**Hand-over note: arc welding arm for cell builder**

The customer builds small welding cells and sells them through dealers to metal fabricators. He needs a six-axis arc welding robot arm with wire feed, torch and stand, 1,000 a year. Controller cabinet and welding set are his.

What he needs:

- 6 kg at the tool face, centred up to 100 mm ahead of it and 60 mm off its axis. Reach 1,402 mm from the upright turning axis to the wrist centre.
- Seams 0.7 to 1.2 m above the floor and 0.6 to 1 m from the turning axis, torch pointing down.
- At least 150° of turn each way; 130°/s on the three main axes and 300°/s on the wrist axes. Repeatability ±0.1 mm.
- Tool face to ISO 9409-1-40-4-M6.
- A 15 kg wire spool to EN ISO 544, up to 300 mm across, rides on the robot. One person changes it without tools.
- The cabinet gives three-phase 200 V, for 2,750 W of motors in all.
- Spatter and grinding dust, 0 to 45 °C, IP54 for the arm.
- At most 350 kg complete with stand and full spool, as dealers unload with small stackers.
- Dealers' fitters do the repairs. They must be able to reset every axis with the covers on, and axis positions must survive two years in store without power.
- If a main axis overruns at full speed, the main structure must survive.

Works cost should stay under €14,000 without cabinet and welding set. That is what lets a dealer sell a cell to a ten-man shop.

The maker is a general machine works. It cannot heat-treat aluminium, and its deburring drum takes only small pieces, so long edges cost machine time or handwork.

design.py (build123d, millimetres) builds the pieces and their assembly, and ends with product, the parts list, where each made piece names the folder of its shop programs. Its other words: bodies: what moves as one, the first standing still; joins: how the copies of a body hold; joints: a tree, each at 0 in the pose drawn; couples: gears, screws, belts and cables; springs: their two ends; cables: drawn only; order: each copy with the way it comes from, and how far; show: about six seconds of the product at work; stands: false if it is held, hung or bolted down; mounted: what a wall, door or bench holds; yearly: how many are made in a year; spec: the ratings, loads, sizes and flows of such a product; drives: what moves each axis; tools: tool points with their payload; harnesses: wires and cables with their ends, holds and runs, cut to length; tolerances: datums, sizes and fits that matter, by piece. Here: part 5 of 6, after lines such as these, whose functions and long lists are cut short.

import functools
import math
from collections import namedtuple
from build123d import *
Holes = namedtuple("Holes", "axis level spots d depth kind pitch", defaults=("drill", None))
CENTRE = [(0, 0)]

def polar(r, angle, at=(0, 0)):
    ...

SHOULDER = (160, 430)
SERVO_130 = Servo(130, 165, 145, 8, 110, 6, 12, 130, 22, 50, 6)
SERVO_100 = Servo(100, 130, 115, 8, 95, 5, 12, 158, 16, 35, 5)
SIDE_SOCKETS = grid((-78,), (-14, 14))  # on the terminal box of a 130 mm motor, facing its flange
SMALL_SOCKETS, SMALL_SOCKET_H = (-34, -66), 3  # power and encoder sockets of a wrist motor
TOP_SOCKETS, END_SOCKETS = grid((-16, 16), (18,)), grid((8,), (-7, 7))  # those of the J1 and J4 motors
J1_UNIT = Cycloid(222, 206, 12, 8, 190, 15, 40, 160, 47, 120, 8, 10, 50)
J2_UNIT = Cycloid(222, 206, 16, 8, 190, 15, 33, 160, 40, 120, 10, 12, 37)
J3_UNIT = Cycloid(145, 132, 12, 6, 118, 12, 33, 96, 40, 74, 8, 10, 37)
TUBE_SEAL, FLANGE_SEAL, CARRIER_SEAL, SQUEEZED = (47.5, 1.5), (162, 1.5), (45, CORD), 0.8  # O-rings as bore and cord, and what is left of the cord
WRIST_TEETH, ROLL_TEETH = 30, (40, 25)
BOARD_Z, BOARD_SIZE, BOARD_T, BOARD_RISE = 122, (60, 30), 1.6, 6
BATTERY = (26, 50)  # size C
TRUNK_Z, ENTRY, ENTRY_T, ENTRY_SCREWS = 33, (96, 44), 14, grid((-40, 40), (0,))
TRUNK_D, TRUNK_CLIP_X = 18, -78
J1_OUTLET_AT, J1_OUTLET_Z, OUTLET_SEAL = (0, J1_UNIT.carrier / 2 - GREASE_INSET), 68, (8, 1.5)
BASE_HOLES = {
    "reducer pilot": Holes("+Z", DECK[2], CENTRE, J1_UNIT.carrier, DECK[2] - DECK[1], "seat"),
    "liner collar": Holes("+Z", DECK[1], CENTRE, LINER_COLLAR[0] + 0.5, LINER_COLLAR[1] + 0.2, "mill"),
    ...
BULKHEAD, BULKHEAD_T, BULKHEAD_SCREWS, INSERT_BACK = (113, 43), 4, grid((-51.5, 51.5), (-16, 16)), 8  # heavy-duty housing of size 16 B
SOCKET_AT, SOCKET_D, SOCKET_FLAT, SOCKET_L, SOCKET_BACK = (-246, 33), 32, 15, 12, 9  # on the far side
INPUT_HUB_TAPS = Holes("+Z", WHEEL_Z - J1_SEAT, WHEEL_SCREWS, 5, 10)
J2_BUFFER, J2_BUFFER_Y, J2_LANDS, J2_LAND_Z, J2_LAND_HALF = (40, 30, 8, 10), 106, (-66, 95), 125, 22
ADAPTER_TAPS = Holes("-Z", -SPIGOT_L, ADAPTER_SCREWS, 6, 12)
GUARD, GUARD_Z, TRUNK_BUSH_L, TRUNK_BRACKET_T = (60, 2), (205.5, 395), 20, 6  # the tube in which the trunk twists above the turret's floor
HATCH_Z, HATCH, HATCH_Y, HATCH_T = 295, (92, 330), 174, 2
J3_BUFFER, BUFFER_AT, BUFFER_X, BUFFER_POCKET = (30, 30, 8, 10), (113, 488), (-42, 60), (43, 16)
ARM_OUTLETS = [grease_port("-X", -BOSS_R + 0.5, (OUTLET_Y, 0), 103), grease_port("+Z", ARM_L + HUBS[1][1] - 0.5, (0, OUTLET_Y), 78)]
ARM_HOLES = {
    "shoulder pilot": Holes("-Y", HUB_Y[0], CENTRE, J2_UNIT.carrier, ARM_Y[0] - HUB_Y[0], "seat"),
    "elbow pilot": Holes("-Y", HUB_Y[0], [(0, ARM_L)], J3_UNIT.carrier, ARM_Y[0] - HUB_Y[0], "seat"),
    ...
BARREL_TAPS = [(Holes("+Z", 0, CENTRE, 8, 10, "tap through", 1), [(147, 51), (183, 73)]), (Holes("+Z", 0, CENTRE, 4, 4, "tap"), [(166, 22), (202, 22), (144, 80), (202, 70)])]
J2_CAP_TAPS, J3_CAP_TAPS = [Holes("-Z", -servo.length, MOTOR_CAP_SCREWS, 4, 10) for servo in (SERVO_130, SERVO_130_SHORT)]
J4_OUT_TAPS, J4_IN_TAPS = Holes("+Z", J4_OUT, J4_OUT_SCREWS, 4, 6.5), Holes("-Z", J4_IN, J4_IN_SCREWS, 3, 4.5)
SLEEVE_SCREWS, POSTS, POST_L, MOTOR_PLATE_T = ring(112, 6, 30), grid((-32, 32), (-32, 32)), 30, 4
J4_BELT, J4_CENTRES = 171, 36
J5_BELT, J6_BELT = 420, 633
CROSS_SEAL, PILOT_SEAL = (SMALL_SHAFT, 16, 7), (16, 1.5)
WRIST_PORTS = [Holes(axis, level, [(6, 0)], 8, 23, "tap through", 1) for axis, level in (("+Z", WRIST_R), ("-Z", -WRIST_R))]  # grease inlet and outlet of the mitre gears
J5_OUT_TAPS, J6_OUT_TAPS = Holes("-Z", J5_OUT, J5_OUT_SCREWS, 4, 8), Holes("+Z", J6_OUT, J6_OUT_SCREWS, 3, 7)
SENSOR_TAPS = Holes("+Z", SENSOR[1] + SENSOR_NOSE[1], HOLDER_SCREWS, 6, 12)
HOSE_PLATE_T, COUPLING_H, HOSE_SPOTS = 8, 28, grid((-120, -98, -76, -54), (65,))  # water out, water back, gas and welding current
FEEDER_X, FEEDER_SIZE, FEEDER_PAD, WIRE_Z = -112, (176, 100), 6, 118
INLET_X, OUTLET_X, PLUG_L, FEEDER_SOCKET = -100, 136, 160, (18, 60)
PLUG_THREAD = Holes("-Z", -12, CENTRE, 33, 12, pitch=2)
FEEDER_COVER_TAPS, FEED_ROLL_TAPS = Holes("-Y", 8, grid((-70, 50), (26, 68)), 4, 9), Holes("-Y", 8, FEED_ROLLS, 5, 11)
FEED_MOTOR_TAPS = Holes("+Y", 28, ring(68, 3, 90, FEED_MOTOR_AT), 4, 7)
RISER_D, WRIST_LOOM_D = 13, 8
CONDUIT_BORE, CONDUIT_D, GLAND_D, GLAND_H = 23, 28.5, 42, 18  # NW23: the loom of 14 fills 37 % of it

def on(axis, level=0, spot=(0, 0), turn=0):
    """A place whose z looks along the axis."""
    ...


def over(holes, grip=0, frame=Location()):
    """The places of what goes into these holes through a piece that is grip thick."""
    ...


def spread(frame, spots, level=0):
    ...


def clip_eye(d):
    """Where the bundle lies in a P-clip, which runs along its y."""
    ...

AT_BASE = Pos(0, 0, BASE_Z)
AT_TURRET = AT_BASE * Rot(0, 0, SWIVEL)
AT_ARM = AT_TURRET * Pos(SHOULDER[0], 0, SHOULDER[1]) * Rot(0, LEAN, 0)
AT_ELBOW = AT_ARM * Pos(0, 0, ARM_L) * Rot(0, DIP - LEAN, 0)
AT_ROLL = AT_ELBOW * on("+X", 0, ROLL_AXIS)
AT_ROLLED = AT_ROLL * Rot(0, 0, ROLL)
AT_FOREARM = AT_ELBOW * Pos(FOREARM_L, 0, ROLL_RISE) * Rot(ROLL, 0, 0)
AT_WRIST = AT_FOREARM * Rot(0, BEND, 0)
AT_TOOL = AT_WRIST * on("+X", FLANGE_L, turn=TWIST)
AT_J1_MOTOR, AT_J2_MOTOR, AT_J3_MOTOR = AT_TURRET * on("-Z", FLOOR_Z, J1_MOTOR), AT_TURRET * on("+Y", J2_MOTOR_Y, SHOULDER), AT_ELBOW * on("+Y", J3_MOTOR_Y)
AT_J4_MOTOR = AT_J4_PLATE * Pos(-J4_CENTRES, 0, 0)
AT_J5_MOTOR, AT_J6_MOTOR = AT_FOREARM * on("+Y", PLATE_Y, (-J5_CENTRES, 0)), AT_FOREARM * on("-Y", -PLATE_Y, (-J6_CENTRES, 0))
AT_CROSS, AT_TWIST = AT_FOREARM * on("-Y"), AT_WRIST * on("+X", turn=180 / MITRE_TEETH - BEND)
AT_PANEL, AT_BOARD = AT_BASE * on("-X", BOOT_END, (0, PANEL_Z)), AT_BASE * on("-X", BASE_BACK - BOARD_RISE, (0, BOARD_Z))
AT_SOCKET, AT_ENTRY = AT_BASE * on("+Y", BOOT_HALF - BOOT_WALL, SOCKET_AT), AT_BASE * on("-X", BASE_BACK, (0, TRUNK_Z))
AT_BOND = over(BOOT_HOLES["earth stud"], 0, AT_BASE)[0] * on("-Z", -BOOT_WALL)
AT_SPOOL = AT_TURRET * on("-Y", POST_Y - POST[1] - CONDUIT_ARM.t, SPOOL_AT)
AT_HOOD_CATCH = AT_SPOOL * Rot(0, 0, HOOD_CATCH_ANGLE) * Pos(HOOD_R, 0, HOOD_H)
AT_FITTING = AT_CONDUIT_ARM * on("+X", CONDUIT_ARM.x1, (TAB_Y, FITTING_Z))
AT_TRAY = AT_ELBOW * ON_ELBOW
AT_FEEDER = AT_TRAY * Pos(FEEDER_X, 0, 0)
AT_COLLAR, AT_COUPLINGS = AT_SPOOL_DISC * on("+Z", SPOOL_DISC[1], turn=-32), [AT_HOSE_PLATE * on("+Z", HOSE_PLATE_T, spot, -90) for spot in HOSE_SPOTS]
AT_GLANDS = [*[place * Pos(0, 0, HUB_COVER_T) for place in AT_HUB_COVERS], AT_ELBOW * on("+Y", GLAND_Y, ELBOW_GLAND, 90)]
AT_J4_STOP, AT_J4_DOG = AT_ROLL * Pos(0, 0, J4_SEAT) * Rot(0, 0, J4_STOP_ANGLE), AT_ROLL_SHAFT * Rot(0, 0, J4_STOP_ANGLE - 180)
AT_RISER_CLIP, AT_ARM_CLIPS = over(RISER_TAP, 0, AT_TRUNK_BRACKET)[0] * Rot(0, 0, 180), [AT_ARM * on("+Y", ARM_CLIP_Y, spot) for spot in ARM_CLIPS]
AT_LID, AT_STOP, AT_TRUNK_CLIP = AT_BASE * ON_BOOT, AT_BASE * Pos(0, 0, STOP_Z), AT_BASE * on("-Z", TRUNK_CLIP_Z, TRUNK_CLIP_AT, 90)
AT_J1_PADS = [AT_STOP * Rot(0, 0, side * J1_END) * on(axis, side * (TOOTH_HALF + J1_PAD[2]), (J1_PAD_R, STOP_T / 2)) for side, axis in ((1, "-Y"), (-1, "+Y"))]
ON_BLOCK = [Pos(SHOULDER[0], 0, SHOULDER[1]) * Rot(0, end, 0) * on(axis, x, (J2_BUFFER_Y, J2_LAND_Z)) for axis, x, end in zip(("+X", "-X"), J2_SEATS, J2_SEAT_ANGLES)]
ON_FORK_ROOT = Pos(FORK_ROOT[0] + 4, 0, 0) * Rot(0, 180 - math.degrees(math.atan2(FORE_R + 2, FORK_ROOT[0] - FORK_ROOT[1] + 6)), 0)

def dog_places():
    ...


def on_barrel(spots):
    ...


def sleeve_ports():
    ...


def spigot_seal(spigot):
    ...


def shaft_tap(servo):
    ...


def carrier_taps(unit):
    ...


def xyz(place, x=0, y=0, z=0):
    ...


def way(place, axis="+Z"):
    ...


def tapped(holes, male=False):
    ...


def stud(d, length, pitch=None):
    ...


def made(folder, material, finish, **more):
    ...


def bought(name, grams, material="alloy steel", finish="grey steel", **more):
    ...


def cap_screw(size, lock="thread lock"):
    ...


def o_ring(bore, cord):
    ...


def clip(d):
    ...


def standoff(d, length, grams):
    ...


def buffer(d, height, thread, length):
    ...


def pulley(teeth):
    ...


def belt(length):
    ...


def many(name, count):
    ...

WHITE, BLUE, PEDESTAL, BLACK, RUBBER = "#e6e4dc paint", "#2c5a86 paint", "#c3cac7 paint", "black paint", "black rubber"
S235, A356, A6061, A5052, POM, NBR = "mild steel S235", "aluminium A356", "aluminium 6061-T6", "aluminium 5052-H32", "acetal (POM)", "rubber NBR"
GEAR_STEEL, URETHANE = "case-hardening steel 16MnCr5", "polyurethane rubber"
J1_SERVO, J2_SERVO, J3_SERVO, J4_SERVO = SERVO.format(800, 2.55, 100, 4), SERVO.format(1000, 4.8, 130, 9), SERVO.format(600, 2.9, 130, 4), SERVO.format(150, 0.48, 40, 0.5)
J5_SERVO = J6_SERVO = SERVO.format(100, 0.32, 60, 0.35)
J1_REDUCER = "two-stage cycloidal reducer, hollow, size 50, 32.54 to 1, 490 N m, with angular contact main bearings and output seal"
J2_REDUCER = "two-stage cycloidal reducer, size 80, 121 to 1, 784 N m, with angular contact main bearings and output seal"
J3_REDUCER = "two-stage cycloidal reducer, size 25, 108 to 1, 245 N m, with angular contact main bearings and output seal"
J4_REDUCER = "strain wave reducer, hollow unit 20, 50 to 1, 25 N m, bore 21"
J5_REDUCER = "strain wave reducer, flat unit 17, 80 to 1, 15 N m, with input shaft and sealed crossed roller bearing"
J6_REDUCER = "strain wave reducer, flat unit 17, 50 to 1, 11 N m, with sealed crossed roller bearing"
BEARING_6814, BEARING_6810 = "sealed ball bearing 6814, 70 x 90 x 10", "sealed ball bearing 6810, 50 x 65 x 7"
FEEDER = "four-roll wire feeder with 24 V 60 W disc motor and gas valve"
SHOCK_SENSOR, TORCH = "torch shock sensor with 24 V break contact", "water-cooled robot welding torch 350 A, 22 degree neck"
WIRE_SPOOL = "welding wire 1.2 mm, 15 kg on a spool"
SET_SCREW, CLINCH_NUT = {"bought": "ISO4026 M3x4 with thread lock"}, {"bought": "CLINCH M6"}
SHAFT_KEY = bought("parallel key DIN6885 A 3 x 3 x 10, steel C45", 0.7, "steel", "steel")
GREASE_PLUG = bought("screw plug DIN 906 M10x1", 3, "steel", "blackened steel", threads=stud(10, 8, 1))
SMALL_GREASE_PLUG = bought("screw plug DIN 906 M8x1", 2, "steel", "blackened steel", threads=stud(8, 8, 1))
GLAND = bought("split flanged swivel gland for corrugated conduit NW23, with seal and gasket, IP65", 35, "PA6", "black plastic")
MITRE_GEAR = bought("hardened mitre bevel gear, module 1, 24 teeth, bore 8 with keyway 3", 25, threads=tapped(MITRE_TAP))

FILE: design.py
PIECES = {
    "Pedestal foot": made("pedestal_foot", S235, PEDESTAL),
    "Column half": made("column_half", S235, PEDESTAL, inside="black paint"),
    "Pedestal top": made("pedestal_top", S235, PEDESTAL),
    "Base pad": made("base_pad", S235, "blackened steel"),
    "Base": made("base", "cast iron", BLUE),
    "Base washer": {"bought": "ISO7089 M16"},
    "Base bolt": {"bought": "ISO4017 M16x50 with thread lock"},
    "Dog hole plug": {"bought": "ISO4026 M10x10", "finish": "blackened steel"},
    "J1 reducer carrier": bought(J1_REDUCER, 7600, threads=tapped(carrier_taps(J1_UNIT))),
    "J1 carrier screw": cap_screw("M10x35"),
    "Centre tube": made("centre_tube", "steel C45", "steel"),
    "Centre tube seal": o_ring(*TUBE_SEAL),
    "Trunk liner": made("trunk_liner", POM, "white plastic"),
    "J1 outlet seal": o_ring(*OUTLET_SEAL),
    "J1 outlet plug": GREASE_PLUG,
    "J1 stop": made("j1_stop", S235, "blackened steel"),
    "J1 buffer": bought("polyurethane stop pad 20 x 15 x 4, 90 Shore A", 1.5, URETHANE, RUBBER),
    "J1 stop screw": cap_screw("M8x40"),
    "Trunk clip": clip(TRUNK_D),
    "Trunk clip screw": cap_screw("M6x10"),
    "Bottom cover": made("bottom_cover", S235, "zinc steel"),
    "Bottom cover screw": cap_screw("M4x10"),
    "Trunk entry": bought("split cable entry frame 96 x 44 with clamping seal insert, IP54", 45, "PA6", "black plastic"),
    "Trunk entry screw": cap_screw("M5x20"),
    "Connector housing": made("connector_housing", A356, WHITE),
    "Connector housing screw": cap_screw("M6x20"),
    "Battery lid gasket": made("battery_lid_gasket", "rubber EPDM", RUBBER),
    "Battery lid": made("battery_lid", A5052, WHITE),
    "Battery lid screw": cap_screw("M4x10", "nylon patch"),
    "Power socket": bought("heavy-duty bulkhead socket, size 16 B, 40 crimp contacts 0.14 to 4 mm2, 500 V 16 A, leading earth bonded to its housing, IP65", 260, "aluminium", "light grey paint"),
    "Power socket screw": cap_screw("M4x10"),
    "Signal socket": bought("circular jam-nut panel socket M32, with flat, 37 crimp contacts, IP67", 65, "zinc", "nickel", threads=stud(SOCKET_D, -SOCKET_L, 1.5)),
    "Socket nut": bought("panel nut M32x1.5", 10, "brass", "nickel", threads=tapped(Holes("+Z", 4, CENTRE, SOCKET_D, 4, pitch=1.5))),
    "Earth stud": cap_screw("M5x16"),
    "Earth nut": {"bought": "ISO4032 M5"},
    "Board post": standoff(3, BOARD_RISE, 1.5),
    "Battery board": made("battery_board", "FR4", "green"),
    "Board screw": cap_screw("M3x6"),
    "Battery clip": clip(BATTERY[0]),
    "Encoder battery": bought("primary lithium battery pack ER26500, 3.6 V 8.5 Ah, with lead and plug", 55, "steel", "dark red plastic"),
    "Battery clip screw": cap_screw("M6x10"),
    "Earth screw": cap_screw("M6x10"),
    "Turret": made("turret", "cast iron", WHITE),
    "J1 reducer case": bought(J1_REDUCER, 6300),
    "J1 case seal": o_ring(*spigot_seal(J1_UNIT.body)),
    "J1 case screw": cap_screw("M8x30"),
    "J1 lip seal": bought("rotary shaft seal 50 x 62 x 7, type A, nbr", 15, NBR, RUBBER),
    "J1 motor": bought(J1_SERVO, 4700, "steel", BLACK),
    "J1 motor seal": o_ring(*spigot_seal(SERVO_100.pilot)),
    "J1 motor screw": cap_screw("M8x25"),
    "J1 grease plug": GREASE_PLUG,
    "J2 reducer case": bought(J2_REDUCER, 5200, threads=tapped(ADAPTER_TAPS)),
    "J2 case seal": o_ring(*spigot_seal(J2_UNIT.body)),
    "J2 case screw": cap_screw("M8x30"),
    "J2 motor flange": made("j2_motor_flange", A6061, "#4a5262 paint"),
    "J2 flange seal": o_ring(*FLANGE_SEAL),
    "J2 motor flange screw": cap_screw("M6x50"),
    "J2 motor": bought(J2_SERVO, 6100, "steel", BLACK, threads=tapped(J2_CAP_TAPS)),
    "J2 motor seal": o_ring(*spigot_seal(SERVO_130.pilot)),
    "J2 motor screw": cap_screw("M8x25"),
    "Motor cap": made("motor_cap", "ABS V0", "black plastic"),
    "J2 cap screw": cap_screw("M4x10", "nylon patch"),
    "J2 grease plug": GREASE_PLUG,
    "J2 buffer": buffer(*J2_BUFFER),
    "Trunk bracket": made("trunk_bracket", S235, WHITE),
    "Trunk guard": made("trunk_guard", S235, WHITE),
    "Guard seal": bought("self-adhesive closed-cell foam ring 52 x 65 x 8, nbr", 2, "foam", RUBBER),
    "Trunk bush": bought("slit rubber cable bush 57 x 23 with collar", 64, NBR, RUBBER),
    "Riser clip": clip(CONDUIT_D),
    "Riser clip screw": cap_screw("M6x10"),
    "Sill screw": cap_screw("M6x16"),
    "Hose plate": made("hose_plate", S235, WHITE),
    "Hose plate screw": cap_screw("M8x16"),
    "Hose coupling": bought("swivel elbow hose coupling, bore 7, stud M8", 40, "brass", "black plastic", threads=stud(8, HOSE_PLATE_T)),
    "Lead coupling": bought("swivel elbow connector for a 350 A welding lead, insulated from its stud M8", 70, "brass", "black plastic", threads=stud(8, HOSE_PLATE_T)),
    "Spool post": made("spool_post", S235, WHITE),
    "Post washer": {"bought": "ISO7089 M10"},
    "Post bolt": {"bought": "ISO4017 M10x40 with thread lock"},
    "Conduit arm": made("conduit_arm", S235, WHITE),
    "Lock washer": bought("wedge-locking washer pair M8, 8.7 x 13.5 x 2.5", 2, "steel", "zinc steel"),
    "Conduit arm screw": cap_screw("M8x30"),
    "Spool spindle": made("spool_spindle", "steel C45", "zinc steel"),
    "Spindle screw": cap_screw("M12x25"),
    "Spool hood": made("spool_hood", "ABS V0", "black plastic", inside="#55535e plastic"),
    "Hood catch": bought("lid catch 28 mm for the edge of a sheet", 5, "ABS", "#d9d6b8 plastic"),
    "Hood washer": bought("large washer 6.4 x 20 x 2", 4, "steel", "zinc steel"),
    "Hood screw": cap_screw("M6x12", "nylon patch"),
    "Brake washer": bought("felt friction washer 30 x 44 x 2", 1, "felt", "grey felt"),
    "Brake shim": bought("shim ring DIN 988 30 x 42 x 2", 11, "steel", "steel"),
    "Brake spring": made("brake_spring", "spring steel", "steel"),
    "Brake circlip": bought("external circlip DIN 471 30 x 1.5", 3, "spring steel", "blackened steel", flexible=True),
    "Spool disc": made("spool_disc", POM, "black plastic"),
    "Spool collar": made("spool_collar", A6061, "aluminium"),
    "Thumb screw": bought("thumb screw M8x25", 28, "steel", "zinc steel", threads=stud(8, -25)),
    "Conduit fitting": bought("insulating wire conduit end fitting M16x1.5 with bend guard", 65, "PA6-GF30", "black plastic", threads=stud(16, 18, 1.5)),
    "Conduit nut": {"bought": "ISO4035 M16x1.5", "finish": "blackened steel"},
    "Spool hub": made("spool_hub", POM, "black plastic"),
    "Drive pin": bought("grooved pin 8 x 20, half-length grooves, ISO 8745", 8, "steel", "zinc steel"),
    "Spool": bought(WIRE_SPOOL, 700, "PS", "#23222c plastic"),
    "Wire coil": bought(WIRE_SPOOL, 15000, "steel", "copper"),
    "J1 reducer input": bought(J1_REDUCER, 700, threads=tapped(INPUT_HUB_TAPS)),
    "Centre gear": made("centre_gear", GEAR_STEEL, "steel"),
    "Centre gear screw": cap_screw("M5x16"),
    "J1 motor rotor": bought(J1_SERVO, 1200, threads=tapped(shaft_tap(SERVO_100))),
    "J1 pinion": made("j1_pinion", GEAR_STEEL, "steel"),
    "Pinion washer": bought("shaft end washer 6.4 x 20 x 2", 4),
    "Pinion screw": cap_screw("M6x16"),
    "J2 motor rotor": bought(J2_SERVO, 2100, threads=tapped(shaft_tap(SERVO_130))),
    "J2 reducer input gear": bought(J2_REDUCER, 400),
    "J2 input screw": cap_screw("M6x60"),
    "J2 reducer carrier": bought(J2_REDUCER, 7500, threads=tapped(carrier_taps(J2_UNIT))),
    "Lower arm": made("lower_arm", A356, WHITE),
    "Carrier seal": o_ring(*CARRIER_SEAL),
    "J2 carrier washer": {"bought": "ISO7089 M12"},
    "J2 carrier screw": cap_screw("M12x35"),
    "J3 reducer carrier": bought(J3_REDUCER, 2000, threads=tapped(carrier_taps(J3_UNIT))),
    "J3 carrier washer": {"bought": "ISO7089 M10"},
    "J3 carrier screw": cap_screw("M10x35"),
    "Arm outlet plug": GREASE_PLUG,
    "Arm earth screw": cap_screw("M5x10"),
    "Shoulder cover": made("shoulder_cover", A5052, WHITE),
    "Elbow cover": made("elbow_cover", A5052, WHITE),
    "Hub cover screw": cap_screw("M4x12"),
    "Hub gland": GLAND,
    "Hub gland screw": cap_screw("M5x12"),
    "Harness cover": made("harness_cover", A5052, WHITE),
    "Harness cover screw": cap_screw("M4x10"),
    "Arm clip": clip(RISER_D),
    "Arm clip screw": cap_screw("M6x10"),
    "Pad screw": cap_screw("M6x10"),
    "Back buffer": buffer(*J3_BUFFER),
    "Front buffer": buffer(*J3_BUFFER),
    "J3 motor rotor": bought(J3_SERVO, 1700, threads=tapped(shaft_tap(SERVO_130))),
    "J3 reducer input gear": bought(J3_REDUCER, 400),
    "J3 input screw": cap_screw("M6x60"),
    "Elbow housing": made("elbow_housing", A356, WHITE),
    "J3 reducer case": bought(J3_REDUCER, 1800),
    "J3 case seal": o_ring(*spigot_seal(J3_UNIT.body)),
    "J3 case screw": cap_screw("M6x25"),
    "J3 motor": bought(J3_SERVO, 4900, "steel", BLACK, threads=tapped(J3_CAP_TAPS)),
    "J3 motor seal": o_ring(*spigot_seal(SERVO_130.pilot)),
    "J3 motor screw": cap_screw("M8x25"),
    "J3 cap screw": cap_screw("M4x10", "nylon patch"),
    "J3 grease plug": GREASE_PLUG,
    "Barrel plug": SMALL_GREASE_PLUG,
    "Elbow gland": GLAND,
    "Elbow gland screw": cap_screw("M5x12"),
    "Harness bracket": made("harness_bracket", S235, "zinc steel"),
    "Harness bracket screw": cap_screw("M6x10"),
    "Roll motor cap": made("roll_motor_cap", "ABS V0", "black plastic"),
    "Cap grommet": bought("slit sealing grommet for a 28 mm hole, three leads, IP54", 7, NBR, RUBBER),
    "Roll cap screw": cap_screw("M4x10", "nylon patch"),
    "Reducer ring": made("reducer_ring", A6061, WHITE),
    "Reducer ring screw": cap_screw("M4x20"),
    "J4 reducer case": bought(J4_REDUCER, 938),
    "J4 case screw": cap_screw("M3x16"),
    "Motor post": standoff(5, POST_L, 13),
    "Roll motor plate": made("roll_motor_plate", S235, "zinc steel"),
    "Motor post screw": cap_screw("M5x12"),
    "J4 motor": bought(J4_SERVO, 700, "steel", BLACK),
    "J4 motor screw": cap_screw("M3x10"),
    "Roll housing": made("roll_housing", A6061, WHITE),
    "Roll housing screw": cap_screw("M5x50"),
    "J4 grease plug": GREASE_PLUG,
    "J4 stop": made("j4_stop", S235, "blackened steel"),
    "J4 stop screw": cap_screw("M5x16"),
    "Roll bearing outer ring": bought(BEARING_6814, 90),
    "J4 lip seal": bought("rotary shaft seal 70 x 90 x 10, type A, nbr", 40, NBR, RUBBER),
    "J4 belt": belt(J4_BELT),
    "Feeder bracket": made("feeder_bracket", S235, WHITE),
    "Feeder bracket screw": cap_screw("M8x16"),
    "Feeder tray": made("feeder_tray", S235, WHITE),
    "Near cheek nut": CLINCH_NUT,
    "Far cheek nut": CLINCH_NUT,
    "Tray nut": CLINCH_NUT,
    "Near tray screw": cap_screw("M6x12"),
    "Far tray screw": cap_screw("M6x12"),
    "Hose saddle": made("hose_saddle", S235, WHITE),
    "Saddle screw": cap_screw("M6x12"),
    "Hose strap": bought("heavy cable tie 12 x 1.5", 4, "PA6", "white plastic", flexible=True),
    "Feeder insulator": made("feeder_insulator", POM, "black plastic"),
    "Feeder frame": bought(FEEDER, 1300, "bakelite", "#7d5f62 plastic", threads=tapped(Holes("+X", OUTLET_X, [(0, WIRE_Z)], *PLUG_THREAD[3:]), male=True) + tapped(FEEDER_COVER_TAPS) + tapped(FEED_ROLL_TAPS) + tapped(FEED_MOTOR_TAPS)),
    "Feeder gear cover": bought(FEEDER, 700, "aluminium", "light grey paint"),
    "Feed rolls": bought(FEEDER, 550, finish="bright steel"),
    "Feeder motor": bought(FEEDER, 1500, "steel", BLACK),
    "Feeder cover screw": cap_screw("M4x45"),
    "Feed roll screw": cap_screw("M5x30"),
    "Feeder motor screw": cap_screw("M4x35"),
    "Feeder washer": {"bought": "ISO7089 M6"},
    "Feeder screw": cap_screw("M6x25"),
    "Torch cable plug": bought("Euro torch connector M33x2 with bend guard", 260, "PA6", "#1f6f9a plastic", threads=tapped(PLUG_THREAD)),
    "J4 reducer input": bought(J4_REDUCER, 120, threads=tapped(J4_IN_TAPS)),
    "J4 input pulley": bought("timing pulley HTD 3M, 40 teeth, 9 mm belt, bore 21, six holes", 30, "aluminium", "aluminium"),
    "J4 pulley screw": cap_screw("M3x16"),
    "J4 motor rotor": bought(J4_SERVO, 200),
    "J4 motor pulley": pulley(ROLL_TEETH[1]),
    "J4 motor set screw": SET_SCREW,
    "J4 reducer output": bought(J4_REDUCER, 276, threads=tapped(J4_OUT_TAPS)),
    "Roll shaft": made("roll_shaft", "steel C45", WHITE),
    "Roll shaft screw": cap_screw("M4x16"),
    "J4 dog screw": cap_screw("M6x12"),
    "Roll bearing inner ring": bought(BEARING_6814, 50),
    "Cable guide": made("cable_guide", POM, "white plastic"),
    "Forearm": made("forearm", A356, WHITE),
    "Neck screw": cap_screw("M6x20"),
    "Cable bush": bought("slit rubber cable bush 26 x 14", 7, NBR, RUBBER),
    "Fork drain plug": GREASE_PLUG,

    "Wrist motor plate": made("wrist_motor_plate", S235, "zinc steel"),
    "J5 motor": bought(J5_SERVO, 650, "steel", BLACK),
    "J6 motor": bought(J6_SERVO, 650, "steel", BLACK),
    "J5 motor screw": cap_screw("M4x10"),
    "J6 motor screw": cap_screw("M4x10"),
    "J5 plate screw": cap_screw("M4x12"),
    "J6 plate screw": cap_screw("M4x12"),
    "J5 belt": belt(J5_BELT),
    "J6 belt": belt(J6_BELT),
    "J5 reducer case": bought(J5_REDUCER, 280),
    "J5 case screw": cap_screw("M3x10"),
    "Fork bearing outer ring": bought(BEARING_6810, 33),
    "Bearing retainer": made("bearing_retainer", S235, "zinc steel"),
    "Retainer screw": cap_screw("M3x10"),
    "Forearm cover": made("forearm_cover", "aluminium A380", WHITE),
    "J5 cover screw": cap_screw("M4x12"),
    "J6 cover screw": cap_screw("M4x12"),
    "J5 motor rotor": bought(J5_SERVO, 200),
    "J5 motor pulley": pulley(WRIST_TEETH),
    "J5 motor set screw": SET_SCREW,
    "J5 reducer input": bought(J5_REDUCER, 80),
    "J5 input pulley": pulley(WRIST_TEETH),
    "J5 input set screw": SET_SCREW,
    "J6 motor rotor": bought(J6_SERVO, 200),
    "J6 motor pulley": pulley(WRIST_TEETH),
    "J6 motor set screw": SET_SCREW,
    "Wrist body": made("wrist_body", A6061, WHITE),
    "Wrist grease plug": SMALL_GREASE_PLUG,
    "J5 reducer output": bought(J5_REDUCER, 160, threads=tapped(J5_OUT_TAPS)),
    "J5 output screw": cap_screw("M4x12"),
    "Trunnion": made("trunnion", "steel C45", "steel"),
    "Trunnion screw": cap_screw("M3x20"),
    "Fork bearing inner ring": bought(BEARING_6810, 19),
    "Cross bearing outer ring": {"bought": "BEARING 698 2RS C3"},
    "Cross shaft seal": bought("rotary shaft seal 8 x 16 x 7, type A, nbr", 2, NBR, RUBBER),
    "Twist bearing outer ring": {"bought": "BEARING 6001 2RS C3"},
    "J6 reducer case": bought(J6_REDUCER, 260, finish="blackened steel"),
    "J6 case screw": cap_screw("M3x30"),
    "Cross shaft": made("cross_shaft", "steel C45", "steel"),
    "Cross shaft key": SHAFT_KEY,
    "Cross bearing inner ring": {"bought": "BEARING 698 2RS C3"},
    "Driving mitre gear": MITRE_GEAR,
    "Driving gear set screw": SET_SCREW,
    "J6 input pulley": pulley(WRIST_TEETH),
    "J6 input set screw": SET_SCREW,
    "Twist shaft": made("twist_shaft", "steel C45", "steel"),
    "Twist shaft key": SHAFT_KEY,
    "Twist bearing inner ring": {"bought": "BEARING 6001 2RS C3"},
    "Driven mitre gear": MITRE_GEAR,
    "Driven gear set screw": SET_SCREW,
    "J6 reducer input": bought(J6_REDUCER, 70),
    "J6 input washer": bought("large washer ISO 7093 4.3 x 12 x 1", 1, "steel", "zinc steel"),
    "J6 input screw": cap_screw("M4x10"),
    "J6 reducer output": bought(J6_REDUCER, 150, threads=tapped(J6_OUT_TAPS)),
    "Tool flange": made("tool_flange", "steel C45", "blackened steel"),
    "Tool flange seal": o_ring(*PILOT_SEAL),
    "J6 grease plug": SMALL_GREASE_PLUG,
    "Flange screw": cap_screw("M3x12"),
    "Tool pin": {"bought": "ISO2338 6x16"},
    "Torch insulator": made("torch_insulator", "phenolic laminate", "#22375e plastic"),
    "Insulator washer": {"bought": "ISO7089 M6"},
    "Insulator screw": cap_screw("M6x16"),
    "Shock sensor": bought(SHOCK_SENSOR, 600, "aluminium", "#1d3563 paint", threads=tapped(SENSOR_TAPS)),
    "Sensor plug": bought(SHOCK_SENSOR, 30, "PA6", "#3f7fc0 plastic"),
    "Sensor pin": {"bought": "ISO2338 4x12"},
    "Holder pin": {"bought": "ISO2338 4x12"},
    "Sensor screw": cap_screw("M5x30"),
    "Torch holder": made("torch_holder", A6061, "aluminium"),
    "Holder screw": cap_screw("M6x20"),
    "Torch clamp": made("torch_clamp", A6061, "aluminium"),
    "Clamp screw": cap_screw("M5x25"),
    "Torch body": bought(TORCH, 380, "brass", "black plastic"),
    "Torch neck": bought(TORCH, 260, "copper", "dark grey plastic"),
    "Contact tip": bought(TORCH, 70, "copper", "copper"),
    "Gas nozzle": bought(TORCH, 110, "copper", "chrome"),
}
BODIES = {
    "frame": ["Pedestal foot-1", *many("Column half", 2), "Pedestal top-1", *many("Base pad", 4), "Base-1", *many("Base washer", 4), *many("Base bolt", 4),
        *many("Dog hole plug", 12), "J1 reducer carrier-1", *many("J1 carrier screw", 8), "Centre tube-1", "Centre tube seal-1", "Trunk entry-1", *many("Trunk entry screw", 2),
        "Connector housing-1", *many("Connector housing screw", 4), "Power socket-1", *many("Power socket screw", 4), "Earth stud-1", "Earth nut-1",
        "Signal socket-1", "Socket nut-1", *many("Board post", 2), "Battery board-1", *many("Board screw", 2), "Battery clip-1", "Encoder battery-1",
        "Battery clip screw-1", *many("Earth screw", 2), "Battery lid gasket-1", "Battery lid-1", *many("Battery lid screw", 4), "Trunk liner-1", "Trunk clip-1", "Trunk clip screw-1",
        "Bottom cover-1", *many("Bottom cover screw", 8), "J1 outlet seal-1", "J1 outlet plug-1", "J1 stop-1", *many("J1 buffer", 2), *many("J1 stop screw", 2)],
    "turret": ["Turret-1", "J1 reducer case-1", "J1 case seal-1", *many("J1 case screw", 12), "J1 lip seal-1", "J1 motor-1", "J1 motor seal-1",
        *many("J1 motor screw", 4), *many("J1 grease plug", 2), "J2 reducer case-1", "J2 case seal-1", *many("J2 case screw", 16), "J2 motor flange-1",
        "J2 flange seal-1", *many("J2 motor flange screw", 6), "J2 motor-1", "J2 motor seal-1", *many("J2 motor screw", 4), "Motor cap-1",
        *many("J2 cap screw", 4), *many("J2 grease plug", 2), *many("J2 buffer", 2), "Trunk bracket-1", "Trunk guard-1", "Guard seal-1", "Trunk bush-1",
        "Riser clip-1", "Riser clip screw-1", *many("Sill screw", 2), "Hose plate-1",
        *many("Hose plate screw", 2), *many("Hose coupling", 3), "Lead coupling-1", "Spool post-1", *many("Post washer", 2), *many("Post bolt", 2),
        "Conduit arm-1", *many("Lock washer", 2), *many("Conduit arm screw", 2), "Spool spindle-1", "Spindle screw-1", "Spool hood-1", "Hood catch-1", *many("Hood washer", 2),
        *many("Hood screw", 2), "Brake washer-1", *many("Brake shim", 2), "Brake spring-1", "Brake circlip-1", "Spool disc-1", "Spool collar-1", "Thumb screw-1", "Conduit fitting-1", "Conduit nut-1"],
    "spool": ["Spool hub-1", "Drive pin-1", "Spool-1", "Wire coil-1"],
    "J1 input": ["J1 reducer input-1", "Centre gear-1", *many("Centre gear screw", 6)],
    "J1 rotor": ["J1 motor rotor-1", "J1 pinion-1", "Pinion washer-1", "Pinion screw-1"],
    "J2 rotor": ["J2 motor rotor-1", "J2 reducer input gear-1", "J2 input screw-1"],
    "lower arm": ["J2 reducer carrier-1", "Lower arm-1", *many("Carrier seal", 2), *many("J2 carrier washer", J2_UNIT.out_count), *many("J2 carrier screw", J2_UNIT.out_count), "J3 reducer carrier-1",
        *many("J3 carrier washer", J3_UNIT.out_count), *many("J3 carrier screw", J3_UNIT.out_count), "Arm earth screw-1", "Shoulder cover-1", "Elbow cover-1", *many("Hub cover screw", 12),
        *many("Hub gland", 2), *many("Hub gland screw", 4), "Harness cover-1", *many("Harness cover screw", 6), *many("Arm clip", 2), *many("Arm clip screw", 2),
        *many("Pad screw", 2), "Back buffer-1", "Front buffer-1", *many("Arm outlet plug", 2)],
    "J3 rotor": ["J3 motor rotor-1", "J3 reducer input gear-1", "J3 input screw-1"],
    "elbow": ["Elbow housing-1", *many("Barrel plug", 2), "J3 reducer case-1", "J3 case seal-1", *many("J3 case screw", 12), "J3 motor-1", "J3 motor seal-1", *many("J3 motor screw", 4),
        "Motor cap-2", *many("J3 cap screw", 4), *many("J3 grease plug", 2), "Elbow gland-1", *many("Elbow gland screw", 2), "Harness bracket-1", "Harness bracket screw-1",
        "Roll motor cap-1", "Cap grommet-1", *many("Roll cap screw", 4), "Reducer ring-1", *many("Reducer ring screw", 8), "J4 reducer case-1",
        *many("J4 case screw", 12), *many("Motor post", 4), "Roll motor plate-1", *many("Motor post screw", 4), "J4 motor-1", *many("J4 motor screw", 4),
        "Roll housing-1", *many("Roll housing screw", 6), *many("J4 grease plug", 2), "J4 stop-1", *many("J4 stop screw", 2), "Roll bearing outer ring-1", "J4 lip seal-1", "J4 belt-1",
        "Feeder bracket-1", *many("Feeder bracket screw", 4), "Feeder tray-1", *many("Near cheek nut", 2), *many("Far cheek nut", 2), *many("Tray nut", 6),
        *many("Near tray screw", 2), *many("Far tray screw", 2), "Hose saddle-1", *many("Saddle screw", 2), "Hose strap-1", "Feeder insulator-1", "Feeder frame-1",
        "Feeder gear cover-1", "Feed rolls-1", "Feeder motor-1", *many("Feeder cover screw", 4), *many("Feed roll screw", 4), *many("Feeder motor screw", 3),
        *many("Feeder washer", 4), *many("Feeder screw", 4), "Torch cable plug-1"],
    "J4 input": ["J4 reducer input-1", "J4 input pulley-1", *many("J4 pulley screw", 6)],
    "J4 rotor": ["J4 motor rotor-1", "J4 motor pulley-1", "J4 motor set screw-1"],
    "forearm": ["J4 reducer output-1", "Roll shaft-1", *many("Roll shaft screw", 8), "J4 dog screw-1", "Roll bearing inner ring-1", "Cable guide-1", "Forearm-1", "Fork drain plug-1", *many("Neck screw", 6),
        "Cable bush-1", *many("Wrist motor plate", 2), "J5 motor-1", "J6 motor-1", *many("J5 motor screw", 4), *many("J6 motor screw", 4),
        *many("J5 plate screw", 4), *many("J6 plate screw", 4), "J5 belt-1", "J6 belt-1", "J5 reducer case-1", *many("J5 case screw", 8),
        "Fork bearing outer ring-1", "Bearing retainer-1", *many("Retainer screw", 4), *many("Forearm cover", 2), *many("J5 cover screw", 8),
        *many("J6 cover screw", 8)],
    "J5 rotor": ["J5 motor rotor-1", "J5 motor pulley-1", "J5 motor set screw-1"],
    "J5 input": ["J5 reducer input-1", "J5 input pulley-1", "J5 input set screw-1"],
    "J6 rotor": ["J6 motor rotor-1", "J6 motor pulley-1", "J6 motor set screw-1"],
    "wrist": ["Wrist body-1", *many("Wrist grease plug", 2), "Cross shaft seal-1", "J5 reducer output-1", *many("J5 output screw", 6), "Trunnion-1", *many("Trunnion screw", 4), "Fork bearing inner ring-1",
        *many("Cross bearing outer ring", 2), *many("Twist bearing outer ring", 2), "J6 reducer case-1", *many("J6 case screw", 8)],
    "J6 cross shaft": ["Cross shaft-1", *many("Cross shaft key", 2), *many("Cross bearing inner ring", 2), "Driving mitre gear-1", "Driving gear set screw-1", "J6 input pulley-1", "J6 input set screw-1"],
    "J6 input": ["Twist shaft-1", "Twist shaft key-1", *many("Twist bearing inner ring", 2), "Driven mitre gear-1", "Driven gear set screw-1", "J6 reducer input-1", "J6 input washer-1", "J6 input screw-1"],
    "flange": ["J6 reducer output-1", "Tool flange-1", "Tool flange seal-1", "J6 grease plug-1", *many("Flange screw", 8), "Tool pin-1", "Torch insulator-1", *many("Insulator washer", 4),
        *many("Insulator screw", 4), "Shock sensor-1", "Sensor plug-1", "Sensor pin-1", *many("Holder pin", 2), *many("Sensor screw", 4), "Torch holder-1", *many("Holder screw", 2), "Torch clamp-1",
        *many("Clamp screw", 2), "Torch body-1", "Torch neck-1", "Contact tip-1", "Gas nozzle-1"],
}


def named(*names):
    """The copies of these pieces; a copy's or a group's name stands for itself."""
    every = [copy for body in BODIES.values() for copy in body]
    return [copy for name in names for copy in ([c for c in every if c.rpartition("-")[0] == name] or [name])]


def first(*names):
    return {"put": named(*names)}


def put(frame, axis, travel, *names):
    """A step for each name, all from one side; a tuple of names goes in as one."""
    return [{"put": named(*name) if isinstance(name, tuple) else named(name), "from": way(frame, axis), "travel": travel} for name in names]


def group(name, *steps):
    return {"group": name, "steps": list(steps)}


def motor(axis):
    return f"{axis} motor", f"{axis} motor rotor"


def bearing(name, k=1):
    return f"{name} bearing outer ring-{k}", f"{name} bearing inner ring-{k}"


def wave_unit(axis):
    return f"{axis} reducer case", f"{axis} reducer output", f"{axis} reducer input"


def main_drive(axis, frame, cap, *flange):
    """Reducer from the far side, motor from the near side, and the screw that draws the input gear onto its shaft."""
    return [
        group(f"{axis} unit", first(f"{axis} reducer case", f"{axis} reducer carrier", f"{axis} reducer input gear"), *put(frame, "-Y", 80, f"{axis} case seal", *flange)),
        *put(frame, "+Y", 140, f"@{axis} unit", f"{axis} case screw"),
        group(f"{axis} servo", first(*motor(axis)), *put(frame, "+Y", 70, f"{axis} motor seal")),
        *put(frame, "-Y", 180, f"@{axis} servo", f"{axis} motor screw", cap, f"{axis} cap screw"),
        *put(frame, "+Y", 100, f"{axis} input screw"),
    ]


def belt_motor(axis, frame, mount):
    return group(f"{axis} servo", first(mount), *put(frame, "-Z", 150, motor(axis), f"{axis} motor screw"), *put(frame, "+Z", 30, f"{axis} motor pulley"), *put(frame, "+X", 25, f"{axis} motor set screw"))


ARM_STEPS = [  # the arm is built and wired on a stand that leaves its underside free
    group("tube", first("Centre tube"), *put(AT_BASE, "+Z", 120, "Centre tube seal")),
    group("J1 unit", first("J1 reducer case", "J1 reducer carrier", "J1 reducer input"),
          *put(AT_BASE, "+Z", 60, "J1 case seal", "Centre gear", "Centre gear screw"), *put(AT_BASE, "-Z", 140, "@tube")),
    group("swivel", first("Turret"), *put(AT_BASE, "+Z", 360, "J1 lip seal"), *put(AT_BASE, "-Z", 160, "@J1 unit", "J1 case screw")),
    first("Base"), *put(AT_BASE, "+Z", 160, "Trunk liner", "J1 outlet seal", "@swivel"), *put(AT_BASE, "-Z", 110, "J1 carrier screw"), *put(AT_BASE, "+Y", 20, "J1 outlet plug"),
    group("stop", first("J1 stop"), *[put(place, "+Z", 10, f"J1 buffer-{k + 1}")[0] for k, place in enumerate(AT_J1_PADS)]),
    *put(AT_BASE, "-X", 60, "@stop", "J1 stop screw"),
    *[put(place, "+Z", 20, f"Dog hole plug-{k + 1}")[0] for k, place in enumerate(dog_places())],
    group("J1 servo", first(*motor("J1")), *put(AT_BASE, "-Z", 60, "J1 motor seal", "J1 pinion", "Pinion washer", "Pinion screw")),
    group("guard", first("Trunk bracket"), *put(AT_BASE, "+Z", 120, "Trunk guard")),
    group("sealed guard", first("@guard"), *put(AT_BASE, "-Z", 20, "Guard seal")),
    *put(AT_BASE, "+Z", 400, "J1 grease plug", "@J1 servo", "J1 motor screw", "@sealed guard", "Sill screw"),
    *[put(AT_TURRET * place, "+Z", 20, f"J2 buffer-{k + 1}")[0] for k, place in enumerate(ON_BLOCK)],
    *main_drive("J2", AT_TURRET, "Motor cap-1", "J2 flange seal", "J2 motor flange", "J2 motor flange screw"), *put(AT_TURRET, "-Y", 60, "J2 grease plug"),
    group("arm", first("Lower arm"), *put(AT_ARM, "-Y", 20, "Carrier seal"), *[put(AT_ARM, port[0].axis, 20, f"Arm outlet plug-{k + 1}")[0] for k, port in enumerate(ARM_OUTLETS)]),
    *put(AT_ARM, "+Y", 130, "@arm", "J2 carrier washer", "J2 carrier screw", "Arm earth screw"),
    *put(AT_ARM, "-Y", 30, "Pad screw"), *put(AT_ARM, "-X", 30, "Back buffer"), *put(AT_ARM, "+X", 30, "Front buffer"),
    *[step for step in main_drive("J3", AT_ELBOW, "Motor cap-2") if "group" in step],
    group("elbow", first("Elbow housing"), *[step for step in main_drive("J3", AT_ELBOW, "Motor cap-2") if "put" in step],
          *put(AT_ELBOW, "+X", 30, "J3 grease plug-1"), *put(AT_ELBOW, "-X", 30, "J3 grease plug-2"),
          *[put(AT_ELBOW * place, "+Z", 15, f"Barrel plug-{k + 1}")[0] for k, place in enumerate(on_barrel(BARREL_TAPS[0][1]))]),
    *put(AT_ARM, "-Y", 100, "@elbow"), *put(AT_ARM, "+Y", 130, "J3 carrier washer", "J3 carrier screw"),
    belt_motor("J4", AT_J4_MOTOR, "Roll motor plate"),
    group("roll drive", first("Reducer ring"),
          *put(AT_ROLL, "+Z", 160, wave_unit("J4"), "J4 case screw"),
          *put(AT_ROLL, "-Z", 60, "J4 input pulley", "J4 pulley screw", "Motor post", "@J4 servo"), {"put": ["J4 belt-1"], "in_place": "wound"},  # the endless belt is laid over its pulleys and the motor drawn back in its slots
          *put(AT_ROLL, "-Z", 30, "Motor post screw")),
    *put(AT_ROLL, "+Z", 200, "@roll drive", "Reducer ring screw", "Roll housing", "Roll housing screw", bearing("Roll"), "J4 lip seal", "Roll shaft", "Roll shaft screw", "Cable guide"),
    *[put(AT_ROLL * place, "+Z", 20, f"J4 grease plug-{k + 1}")[0] for k, place in enumerate(sleeve_ports())],
    *put(AT_J4_STOP, "+X", 30, "J4 stop", "J4 stop screw"), *put(AT_J4_DOG, "+X", 30, "J4 dog screw"),
    *put(AT_ROLL, "-Z", 60, "Harness bracket", "Harness bracket screw"),
    group("cross shaft", first("Cross shaft"), *put(AT_CROSS, "-Z", 50, bearing("Cross", 2))),  # both bearings are pressed on by their inner rings
    group("cross drive", first("Trunnion"), *put(AT_CROSS, "+Z", 50, "Cross shaft seal", "@cross shaft"), *put(AT_CROSS, "-Z", 30, bearing("Cross", 1)),
          *put(AT_CROSS, "+X", 30, "Cross shaft key"), *put(AT_CROSS, "-Z", 50, "Driving mitre gear", bearing("Fork")), *put(AT_CROSS, "+X", 30, "Driving gear set screw")),
    group("twist drive", first("Twist shaft"), *put(AT_TWIST, "-Z", 40, bearing("Twist", 1)), *put(AT_TWIST, "+Z", 40, bearing("Twist", 2)),
          *put(AT_TWIST, "+X", 20, "Twist shaft key"), *put(AT_TWIST, "-Z", 30, "Driven mitre gear"), *put(AT_TWIST, "+X", 20, "Driven gear set screw")),
    belt_motor("J5", AT_J5_MOTOR, "Wrist motor plate-1"), belt_motor("J6", AT_J6_MOTOR, "Wrist motor plate-2"),
    group("wrist", first("Wrist body"), *[put(AT_WRIST, port.axis, 20, f"Wrist grease plug-{k + 1}")[0] for k, port in enumerate(WRIST_PORTS)]),
    group("pinned flange", first("Tool flange"), *put(AT_TOOL, "+Z", 20, "Tool pin")),  # pressed on the bench, with the flange's back on a ring anvil
    group("forearm", first("Forearm"), *put(AT_FOREARM * ON_FORK_ROOT, "+Z", 15, "Fork drain plug"), *put(AT_WRIST, "+X", 120, "@wrist"), *put(AT_FOREARM, "+Y", 50, wave_unit("J5"), "J5 case screw"),
          *put(AT_FOREARM, "-Y", 100, "J5 output screw", "@cross drive", "Trunnion screw", "Bearing retainer", "Retainer screw"),
          *put(AT_WRIST, "+X", 80, "@twist drive", wave_unit("J6"), "J6 case screw", "J6 input washer", "J6 input screw", "Tool flange seal", "@pinned flange", "Flange screw", "J6 grease plug"),
          *put(AT_FOREARM, "+Y", 120, "@J5 servo", "J5 plate screw", "J5 input pulley"), *put(AT_FOREARM, "-Y", 120, "@J6 servo", "J6 plate screw", "J6 input pulley"),
          *put(AT_FOREARM, "+X", 60, "J5 input set screw", "J6 input set screw"), {"put": ["J5 belt-1", "J6 belt-1"], "in_place": "wound"}),  # laid on like the J4 belt
    *put(AT_FOREARM, "+X", 30, "@forearm"),
    *[{"put": named("Neck screw")[k : k + 3], "path": [[30 * v for v in way(AT_ROLLED)], [200 * v for v in way(AT_ROLLED, side)]]} for k, side in ((0, "+Y"), (3, "-Y"))],
    group("battery", first("Battery clip"), *put(AT_BASE, "+Y", 60, "Encoder battery")),
    *put(AT_BASE, "-X", 40, "Board post", "Battery board", "Board screw", "@battery", "Battery clip screw", "Earth screw"),
    group("bracket", first("Feeder bracket"), *put(AT_TRAY, "+Y", 20, "Near cheek nut"), *put(AT_TRAY, "-Y", 20, "Far cheek nut")), group("tray", first("Feeder tray"), *put(AT_TRAY, "-Z", 30, "Tray nut")),
    *put(AT_ELBOW, "+Z", 60, "@bracket", "Feeder bracket screw"), *put(AT_TRAY, "+Z", 60, "@tray"),
    *put(AT_TRAY, "-Y", 20, "Near tray screw"), *put(AT_TRAY, "+Y", 20, "Far tray screw"),
    group("feeder", first("Feeder frame"), *put(AT_FEEDER, "-Y", 90, "Feed rolls", "Feed roll screw", "Feeder gear cover", "Feeder cover screw"), *put(AT_FEEDER, "+Y", 60, "Feeder motor", "Feeder motor screw")),
    *put(AT_TRAY, "+Z", 60, "Hose saddle", "Saddle screw", "Feeder insulator", "@feeder", "Feeder washer", "Feeder screw"),
    *put(AT_ARM, "+Y", 40, "Shoulder cover", "Elbow cover", "Hub cover screw"),
    # Both harnesses are now drawn in with their plugs on, one plug behind the other; a hand in the base's floor turns the lower one up into the liner.
    # The two-part conduits, the split entries, glands and bushes and the clips then close round them.
    *put(AT_BASE, "-Z", 60, "Trunk clip", "Trunk clip screw", "Bottom cover", "Bottom cover screw"),
    *put(AT_BASE, "-X", 40, "Trunk entry", "Trunk entry screw"), *put(AT_TURRET, "+Z", 30, "Trunk bush", "Riser clip", "Riser clip screw"),
    *put(AT_ARM, "+Y", 90, "Hub gland", "Hub gland screw", "Elbow gland", "Elbow gland screw", "Arm clip", "Arm clip screw"),
    {"put": named("Cable bush"), "path": [[33 * v for v in way(AT_FOREARM, "+X")], [90 * v for v in way(AT_FOREARM, "+Y")]]},
    group("boot", first("Connector housing"), *put(AT_SOCKET, "-Z", 30, "Signal socket"), *put(AT_SOCKET, "+Z", 30, "Socket nut", "Earth stud"), *put(AT_BOND, "+Z", 15, "Earth nut")),
    *put(AT_BASE, "-X", 60, "@boot"), *put(AT_BASE, "-X", 30, "Connector housing screw", "Power socket", "Power socket screw"),
    *put(AT_LID, "+Z", 30, "Battery lid gasket", "Battery lid", "Battery lid screw"),
    *put(AT_ARM, "+Y", 40, "Harness cover", "Harness cover screw"), *put(AT_ELBOW, "-X", 80, "Roll motor cap", "Roll cap screw", "Cap grommet"),
    *put(AT_FOREARM, "+Y", 40, "Forearm cover-1", "J5 cover screw"), *put(AT_FOREARM, "-Y", 40, "Forearm cover-2", "J6 cover screw"),
]
ORDER = [
    first("Pedestal foot"),
    *put(AT_BASE, "+Z", 60, "Column half-1"), *put(AT_BASE, "+Y", 320, "Column half-2"), *put(AT_BASE, "+Z", 60, "Pedestal top", "Base pad"),
    group("robot", *ARM_STEPS), *put(AT_BASE, "+Z", 70, "@robot"),
    *[{"put": named(name)[k::2], "path": [[0, 0, 70], [0, out, 0]]} for name in ("Base washer", "Base bolt") for k, out in enumerate((-250, 250))],
    group("spool holder", first("Conduit arm"), *put(AT_SPOOL, "+Z", 40, "Spool spindle"), *put(AT_SPOOL, "-Z", 40, "Spindle screw", "Spool post", "Lock washer", "Conduit arm screw"),
          *put(AT_FITTING, "+Z", 40, "Conduit fitting"), *put(AT_FITTING, "-Z", 25, "Conduit nut"), *put(AT_SPOOL, "+Z", 160, "Spool hood", "Hood washer", "Hood screw"), *put(AT_HOOD_CATCH, "+X", 15, "Hood catch")),
    *put(AT_SPOOL, "+Z", 160, "@spool holder", "Post washer", "Post bolt", "Brake washer", "Spool hub", "Drive pin",
         "Brake shim-1", "Brake spring", "Brake shim-2", "Brake circlip", ("Spool", "Wire coil"), "Spool disc", "Spool collar"),
    *put(AT_COLLAR, "+X", 30, "Thumb screw"), *put(AT_TURRET, "+Z", 30, "Hose plate", "Hose plate screw", "Hose coupling", "Lead coupling"),
    group("sensor", first("Shock sensor", "Sensor plug"), *put(AT_TOOL, "-Z", 20, "Sensor pin"), *put(AT_TOOL, "+Z", 20, "Holder pin")),
    *put(AT_TOOL, "+Z", 60, "Torch insulator", "Insulator washer", "Insulator screw", "@sensor", "Sensor screw", "Torch holder", "Holder screw",
         ("Torch body", "Torch neck", "Contact tip", "Gas nozzle"), "Torch clamp", "Clamp screw"),
    *put(AT_FEEDER, "+X", 30, "Torch cable plug"), {"put": named("Hose strap"), "in_place": "tied"},
]


def hinge(name, parent, child, place, span=None, **more):
    return {"name": name, "type": "hinge", "on": parent, "moves": child, "at": xyz(place), "axis": way(place), **({"range": list(span)} if span else {}), **more}


def geared(follows, drive, ratio, between):
    return {"follows": follows, "drive": drive, "ratio": ratio, "between": named(*between), "unit": True}


def belted(axis, drive):
    return {"follows": f"{axis} rotor", "drive": drive, "between": named(f"{axis} motor pulley", f"{axis} input pulley"), "belt": f"{axis} belt-1"}


def seats(band, d, *levels):
    return {"features": [{"at": [0, d / 2, z], "size": band, "ra": 0.8} for z in levels]}


def via(body, place, at=(0, 0, 0), toward=(0, 0, 1)):
    return [body, xyz(place, *at), [round(v, 4) for v in ((place * Pos(*toward)).position - place.position).normalized()]]


# Rails. All but the battery's 3.6 V come from the controller cabinet, which is left out with its amplifiers, contactors and stop buttons; a stop drops the motor and brake rails.
#   200 V three-phase, one amplifier an axis: U, V, W and earth from the power socket to each motor, at the currents in MOTOR_WIRES. The amplifiers give up to
#     three times as much for seconds; the socket's contacts bear 16 A without end.
#   24 V, 2.7 A, one output a brake: two wires from the power socket to each motor's power plug. Without current the brakes hold.
#   5 V, 0.6 A, and one serial pair an encoder: a screened two-pair cable from the signal socket to each encoder.
#   3.6 V, 0.4 mA, from the battery through its board: two wires to each encoder. Its 8.5 Ah last 21,000 hours switched off.
#   24 V, 2.8 A, from the welding interface: feed motor and gas valve from the power socket to the feeder. The shock sensor's contact has a screened pair from the
#     signal socket to the feeder, where the sensor's lead starts.
#   Screens: each has a drain wire, FG, on a pin of its own in the signal socket, the arm's plug pair and the plug of its encoder or the feeder.
#   Earth: the power socket's leading contact goes to the base and the connector housing, and the base's second screw to the lower arm; turret, elbow and forearm
#     are each earthed by two motors, with 0.8 mm2 or more (under 0.04 ohm). The earth lugs lie on bare metal under toothed washers, which are not drawn
MOTOR_WIRES = {"J1": ("AWG18", 4.6, 0.6), "J2": ("AWG16", 5.7, 0.6), "J3": ("AWG20", 3.5, 0.6), "J4": ("AWG24", 1.2, 0.3), "J5": ("AWG24", 0.9, 0.3), "J6": ("AWG24", 0.9, 0.3)}  # size, motor and brake amps
FEEDER_WIRES = [("FEED+", "AWG20 flex red", 2.5), ("FEED-", "AWG20 flex black", 2.5), ("GAS+", "AWG26 flex orange", 0.3), ("GAS-", "AWG26 flex grey", 0.3)]
ENCODER_CORES = [("5V", "red", 0.1), ("0V", "black", 0.1), ("SD+", "blue", 0.01), ("SD-", "white", 0.01), ("FG", "green", 0)]
SHOCK_CORES, BACKUP_WIRES = [("SHOCK+", "violet", 0.01), ("SHOCK-", "white", 0.01), ("SHOCK_FG", "green", 0)], [("BAT+", "AWG28 flex orange", 0.001), ("BAT-", "AWG28 flex brown", 0.001)]
MAIN_EARTH, UPPER_AXES = [("PE", "AWG16 flex green-yellow", 0)], ("J3", "J4", "J5", "J6")
# The two harnesses part behind the lower arm's hatch: kind and place of each plug pair, and the pair and first pin of each load.
# No two pairs are alike, and each passes the trunk liner beside the other branches.
ARM_PLUGS = {"elbow pair": ("Mini-Fit 2x5", (-28, 103)), "roll pair": ("Mini-Fit 2x3", (-6, 103)), "wrist pair": ("Micro-Fit 2x6", (14, 102)),
             "elbow signals": ("DF11 2x9", (37, 101)), "wrist signals": ("DF11 2x7", (58, 101))}
ARM_PINS = {"J3 power": ("elbow pair", 1), "feeder": ("elbow pair", 7), "J4 power": ("roll pair", 1), "J5 power": ("wrist pair", 1), "J6 power": ("wrist pair", 7)}
SIGNAL_PINS, SHOCK_PIN = {"J3": ("elbow signals", 1), "J4": ("elbow signals", 8), "J5": ("wrist signals", 1), "J6": ("wrist signals", 8)}, ("elbow signals", 15)
BACKUP_PIN = len(ENCODER_CORES) + 1


def motor_wires(axis):
    size, amps, brake = MOTOR_WIRES[axis]
    return [*[(f"{axis}_{phase}", f"{size} flex {colour}", amps) for phase, colour in zip("UVW", ("red", "white", "black"))], ("PE", f"{min(size, 'AWG18')} flex green-yellow", 0),
            (f"{axis}_BRAKE+", "AWG26 flex yellow", brake), (f"{axis}_BRAKE-", "AWG26 flex blue", brake)]


LOADS = {**{f"{axis} power": motor_wires(axis) for axis in MOTOR_WIRES}, "feeder": FEEDER_WIRES}


def wired(wires, start, end):
    """Wires on pins that follow one another; start and end are each a plug and its first pin."""
    return [[net, f"{start[0]}.{start[1] + k}", f"{end[0]}.{end[1] + k}", size, amps] for k, (net, size, amps) in enumerate(wires)]


def screened(cores, start, end, prefix=""):
    """The last of the cores is the screen's drain wire."""
    return {"kind": f"{len(cores) - 1}x0.08 screened robot cable", "d": 3, "from": start[0], "to": end[0],
            "cores": [[prefix + net, str(start[1] + k), str(end[1] + k), colour, amps] for k, (net, colour, amps) in enumerate(cores)]}


def encoder_pin(axis, pin):
    """Where the lower harness ends for this pin of an encoder."""
    end, start = SIGNAL_PINS.get(axis, (f"{axis} encoder", 1))
    return end, start + pin - 1


def plug(copy, kind, place, leaves=None, **more):
    lie = {"exit": leaves, "row": list(Vector(way(place)).cross(Vector(leaves)))} if leaves else {"row": way(place, "+X")}
    return {"on": copy, "by": kind, "at": xyz(place), "out": way(place), **lie, **more}


def motor_plugs(axis, places, kinds, leaves=None, keyed="by the length of its branch", **more):
    return {f"{axis} {what}": plug(f"{axis} motor-1", kind, place, leaves, keyed=keyed, **more) for what, kind, place in zip(("power", "encoder"), kinds, places)}


def arm_plugs(out, other):
    return {name: plug("Lower arm-1", kind, AT_ARM * on(out, HATCH_Z, spot), mates=f"{other}.{name}") for name, (kind, spot) in ARM_PLUGS.items()}


def lug(copy, d, place, out):
    return {"on": copy, "by": f"ring M{d}", "at": xyz(place), "out": out, "row": way(place)}


def hold(place, axis="+Z", **how):
    return {**how, "at": xyz(place), "along": way(place, axis)}


def led(frame, *points):
    return [xyz(frame, *p) for p in points]


def arch(frame, r):
    """Points on a half circle that leaves a joint's axis along it."""
    return led(frame, *[(u, 0, v) for u, v in (polar(r, angle, (r, 0)) for angle in range(180, -1, -30))])


def gripped(place, copy, axis="+Z"):
    return hold(place, axis, by=copy, after=copy)


def sleeved(*stops):
    """In closed, spatter-proof sleeving of silicone on glass."""
    return {"via": list(stops), "cover": "sleeve"}


def in_conduit(*stops):
    """Its two halves close round the wires. It swivels in its glands, so that its arch keeps its shape, and only the wires, which lie loose and greased in it, twist."""
    return {"via": list(stops), "cover": f"conduit {CONDUIT_BORE}"}


# Plugs that reach each other's sockets have unlike inserts: those of J1 and J2, and those of J3 and the feeder.
ROUND_PLUGS, J2_PLUGS, SMALL_PLUGS, BY_INSERT = ("M17 6", "M12 8"), ("M17 7", "M12 12"), ("Micro-Fit 2x3", "DF11 2x4"), "by the pin pattern of its insert"
HARNESSES = [
    {"name": "Lower", "after": "Hub cover screw-1",
     "ends": {
         "power": plug("Connector housing-1", "heavy-duty 42", AT_PANEL * on("-Z", -INSERT_BACK), drawn="Power socket-1", amps=16),  # 41 and 42 are the earth contact's two terminals
         "signal": plug("Connector housing-1", "M23 37", AT_SOCKET * on("-Z", -SOCKET_BACK), drawn="Signal socket-1"),
         "backup": {"board": "Battery board-1", "ref": "J3"},
         **{f"earth {k + 1}": lug(f"Earth screw-{k + 1}", 6, place, [0, 0, -1]) for k, place in enumerate(over(BASE_HOLES["earth screws"], 0, AT_BASE))},
         "bond": lug("Earth stud-1", 5, AT_BOND, [0, 0, -1]),
         "arm earth": lug("Arm earth screw-1", 5, over(ARM_HOLES["earth screw"], 0, AT_ARM)[0], way(AT_ARM)),
         **motor_plugs("J1", [AT_J1_MOTOR * on("-Z", -SERVO_100.length - SMALL_SOCKET_H, spot) for spot in TOP_SOCKETS], ROUND_PLUGS, keyed=BY_INSERT),
         **motor_plugs("J2", spread(AT_J2_MOTOR, SIDE_SOCKETS, 6 - SERVO_130.length), J2_PLUGS, way(AT_TURRET, "-X"), BY_INSERT),
         **arm_plugs("-Z", "Upper"),
     },
     "holds": {
         "entry": gripped(AT_ENTRY * Pos(0, 0, ENTRY_T / 2), "Trunk entry-1"),
         "deck": gripped(AT_TRUNK_CLIP * clip_eye(TRUNK_D), "Trunk clip-1", "+Y"),
         "guard": gripped(AT_TURRET * Pos(0, 0, GUARD_Z[1] - 8), "Trunk bush-1"),
         "riser clip": gripped(AT_RISER_CLIP * clip_eye(CONDUIT_D), "Riser clip-1", "+Y"),
         "hub": gripped(AT_GLANDS[0] * Pos(0, 0, GLAND_H / 2), "Hub gland-1"),
         "arm": gripped(AT_ARM_CLIPS[0] * clip_eye(RISER_D), "Arm clip-1", "+Y"),
     },
     "runs": [
         ["power", 155, *led(AT_BASE, (-236, -36, 33)), "entry"], ["signal", 125, *led(AT_BASE, (-244, 0, 46), (-215, -8, 56)), "entry"],
         ["backup", 130, *led(AT_BASE, (-203, 14, 108), (-212, 12, 75), (-212, 6, 50)), "entry"],
         ["power", 185, *led(AT_BASE, (-258, 6, 48), (-222, 30, 50), (-200, 36, 66)), "earth 1"], ["earth 2", 140, *led(AT_BASE, (-200, 34, 92), (-212, 8, 48)), "entry"],
         ["power", 145, *led(AT_BASE, (-256, 10, 16), (-214, 38, 20)), "bond"],
         # Over J1 the wires lie loose and greased in the liner, shut in by bottom cover, guard and bush, and each twists by itself: 170 degrees in 315 mm along the axis is 540 a metre, of the 600 that the screened cables bear.
         ["entry", 100, "deck"], ["deck", 425, *led(AT_BASE, (-40, 0, 33), (-12, 0, 48), (0, 0, 90), (0, 0, 300)), "guard"],
         sleeved("guard", 200, *led(AT_TURRET, (-16, -50, 468)), "J1 power"), sleeved("guard", 160, *led(AT_TURRET, (0, -50, 445)), "J1 encoder"),
         sleeved("guard", 295, *led(AT_TURRET, (14, -40, 490), (4, -115, 476)), "J2 power"), sleeved("guard", 255, *led(AT_TURRET, (22, -40, 460), (26, -110, 432)), "J2 encoder"),
         sleeved("guard", 230, *led(AT_TURRET, (-14, 30, 436), (-26, 60, 380)), "riser clip"),
         in_conduit("riser clip", 585, *arch(AT_TURRET * on("+Y", 235, SHOULDER, 149), 125)[::-1], "hub"),  # J2 twists the wires in this arch
         sleeved("hub", 215, *led(AT_ARM, (0, 138, 45), (0, 128, 90)), "arm"), ["arm", 95, *led(AT_ARM, (10, 116, 215)), "arm earth"],
         *[["arm", 135, pair] for pair in ARM_PLUGS],
     ],
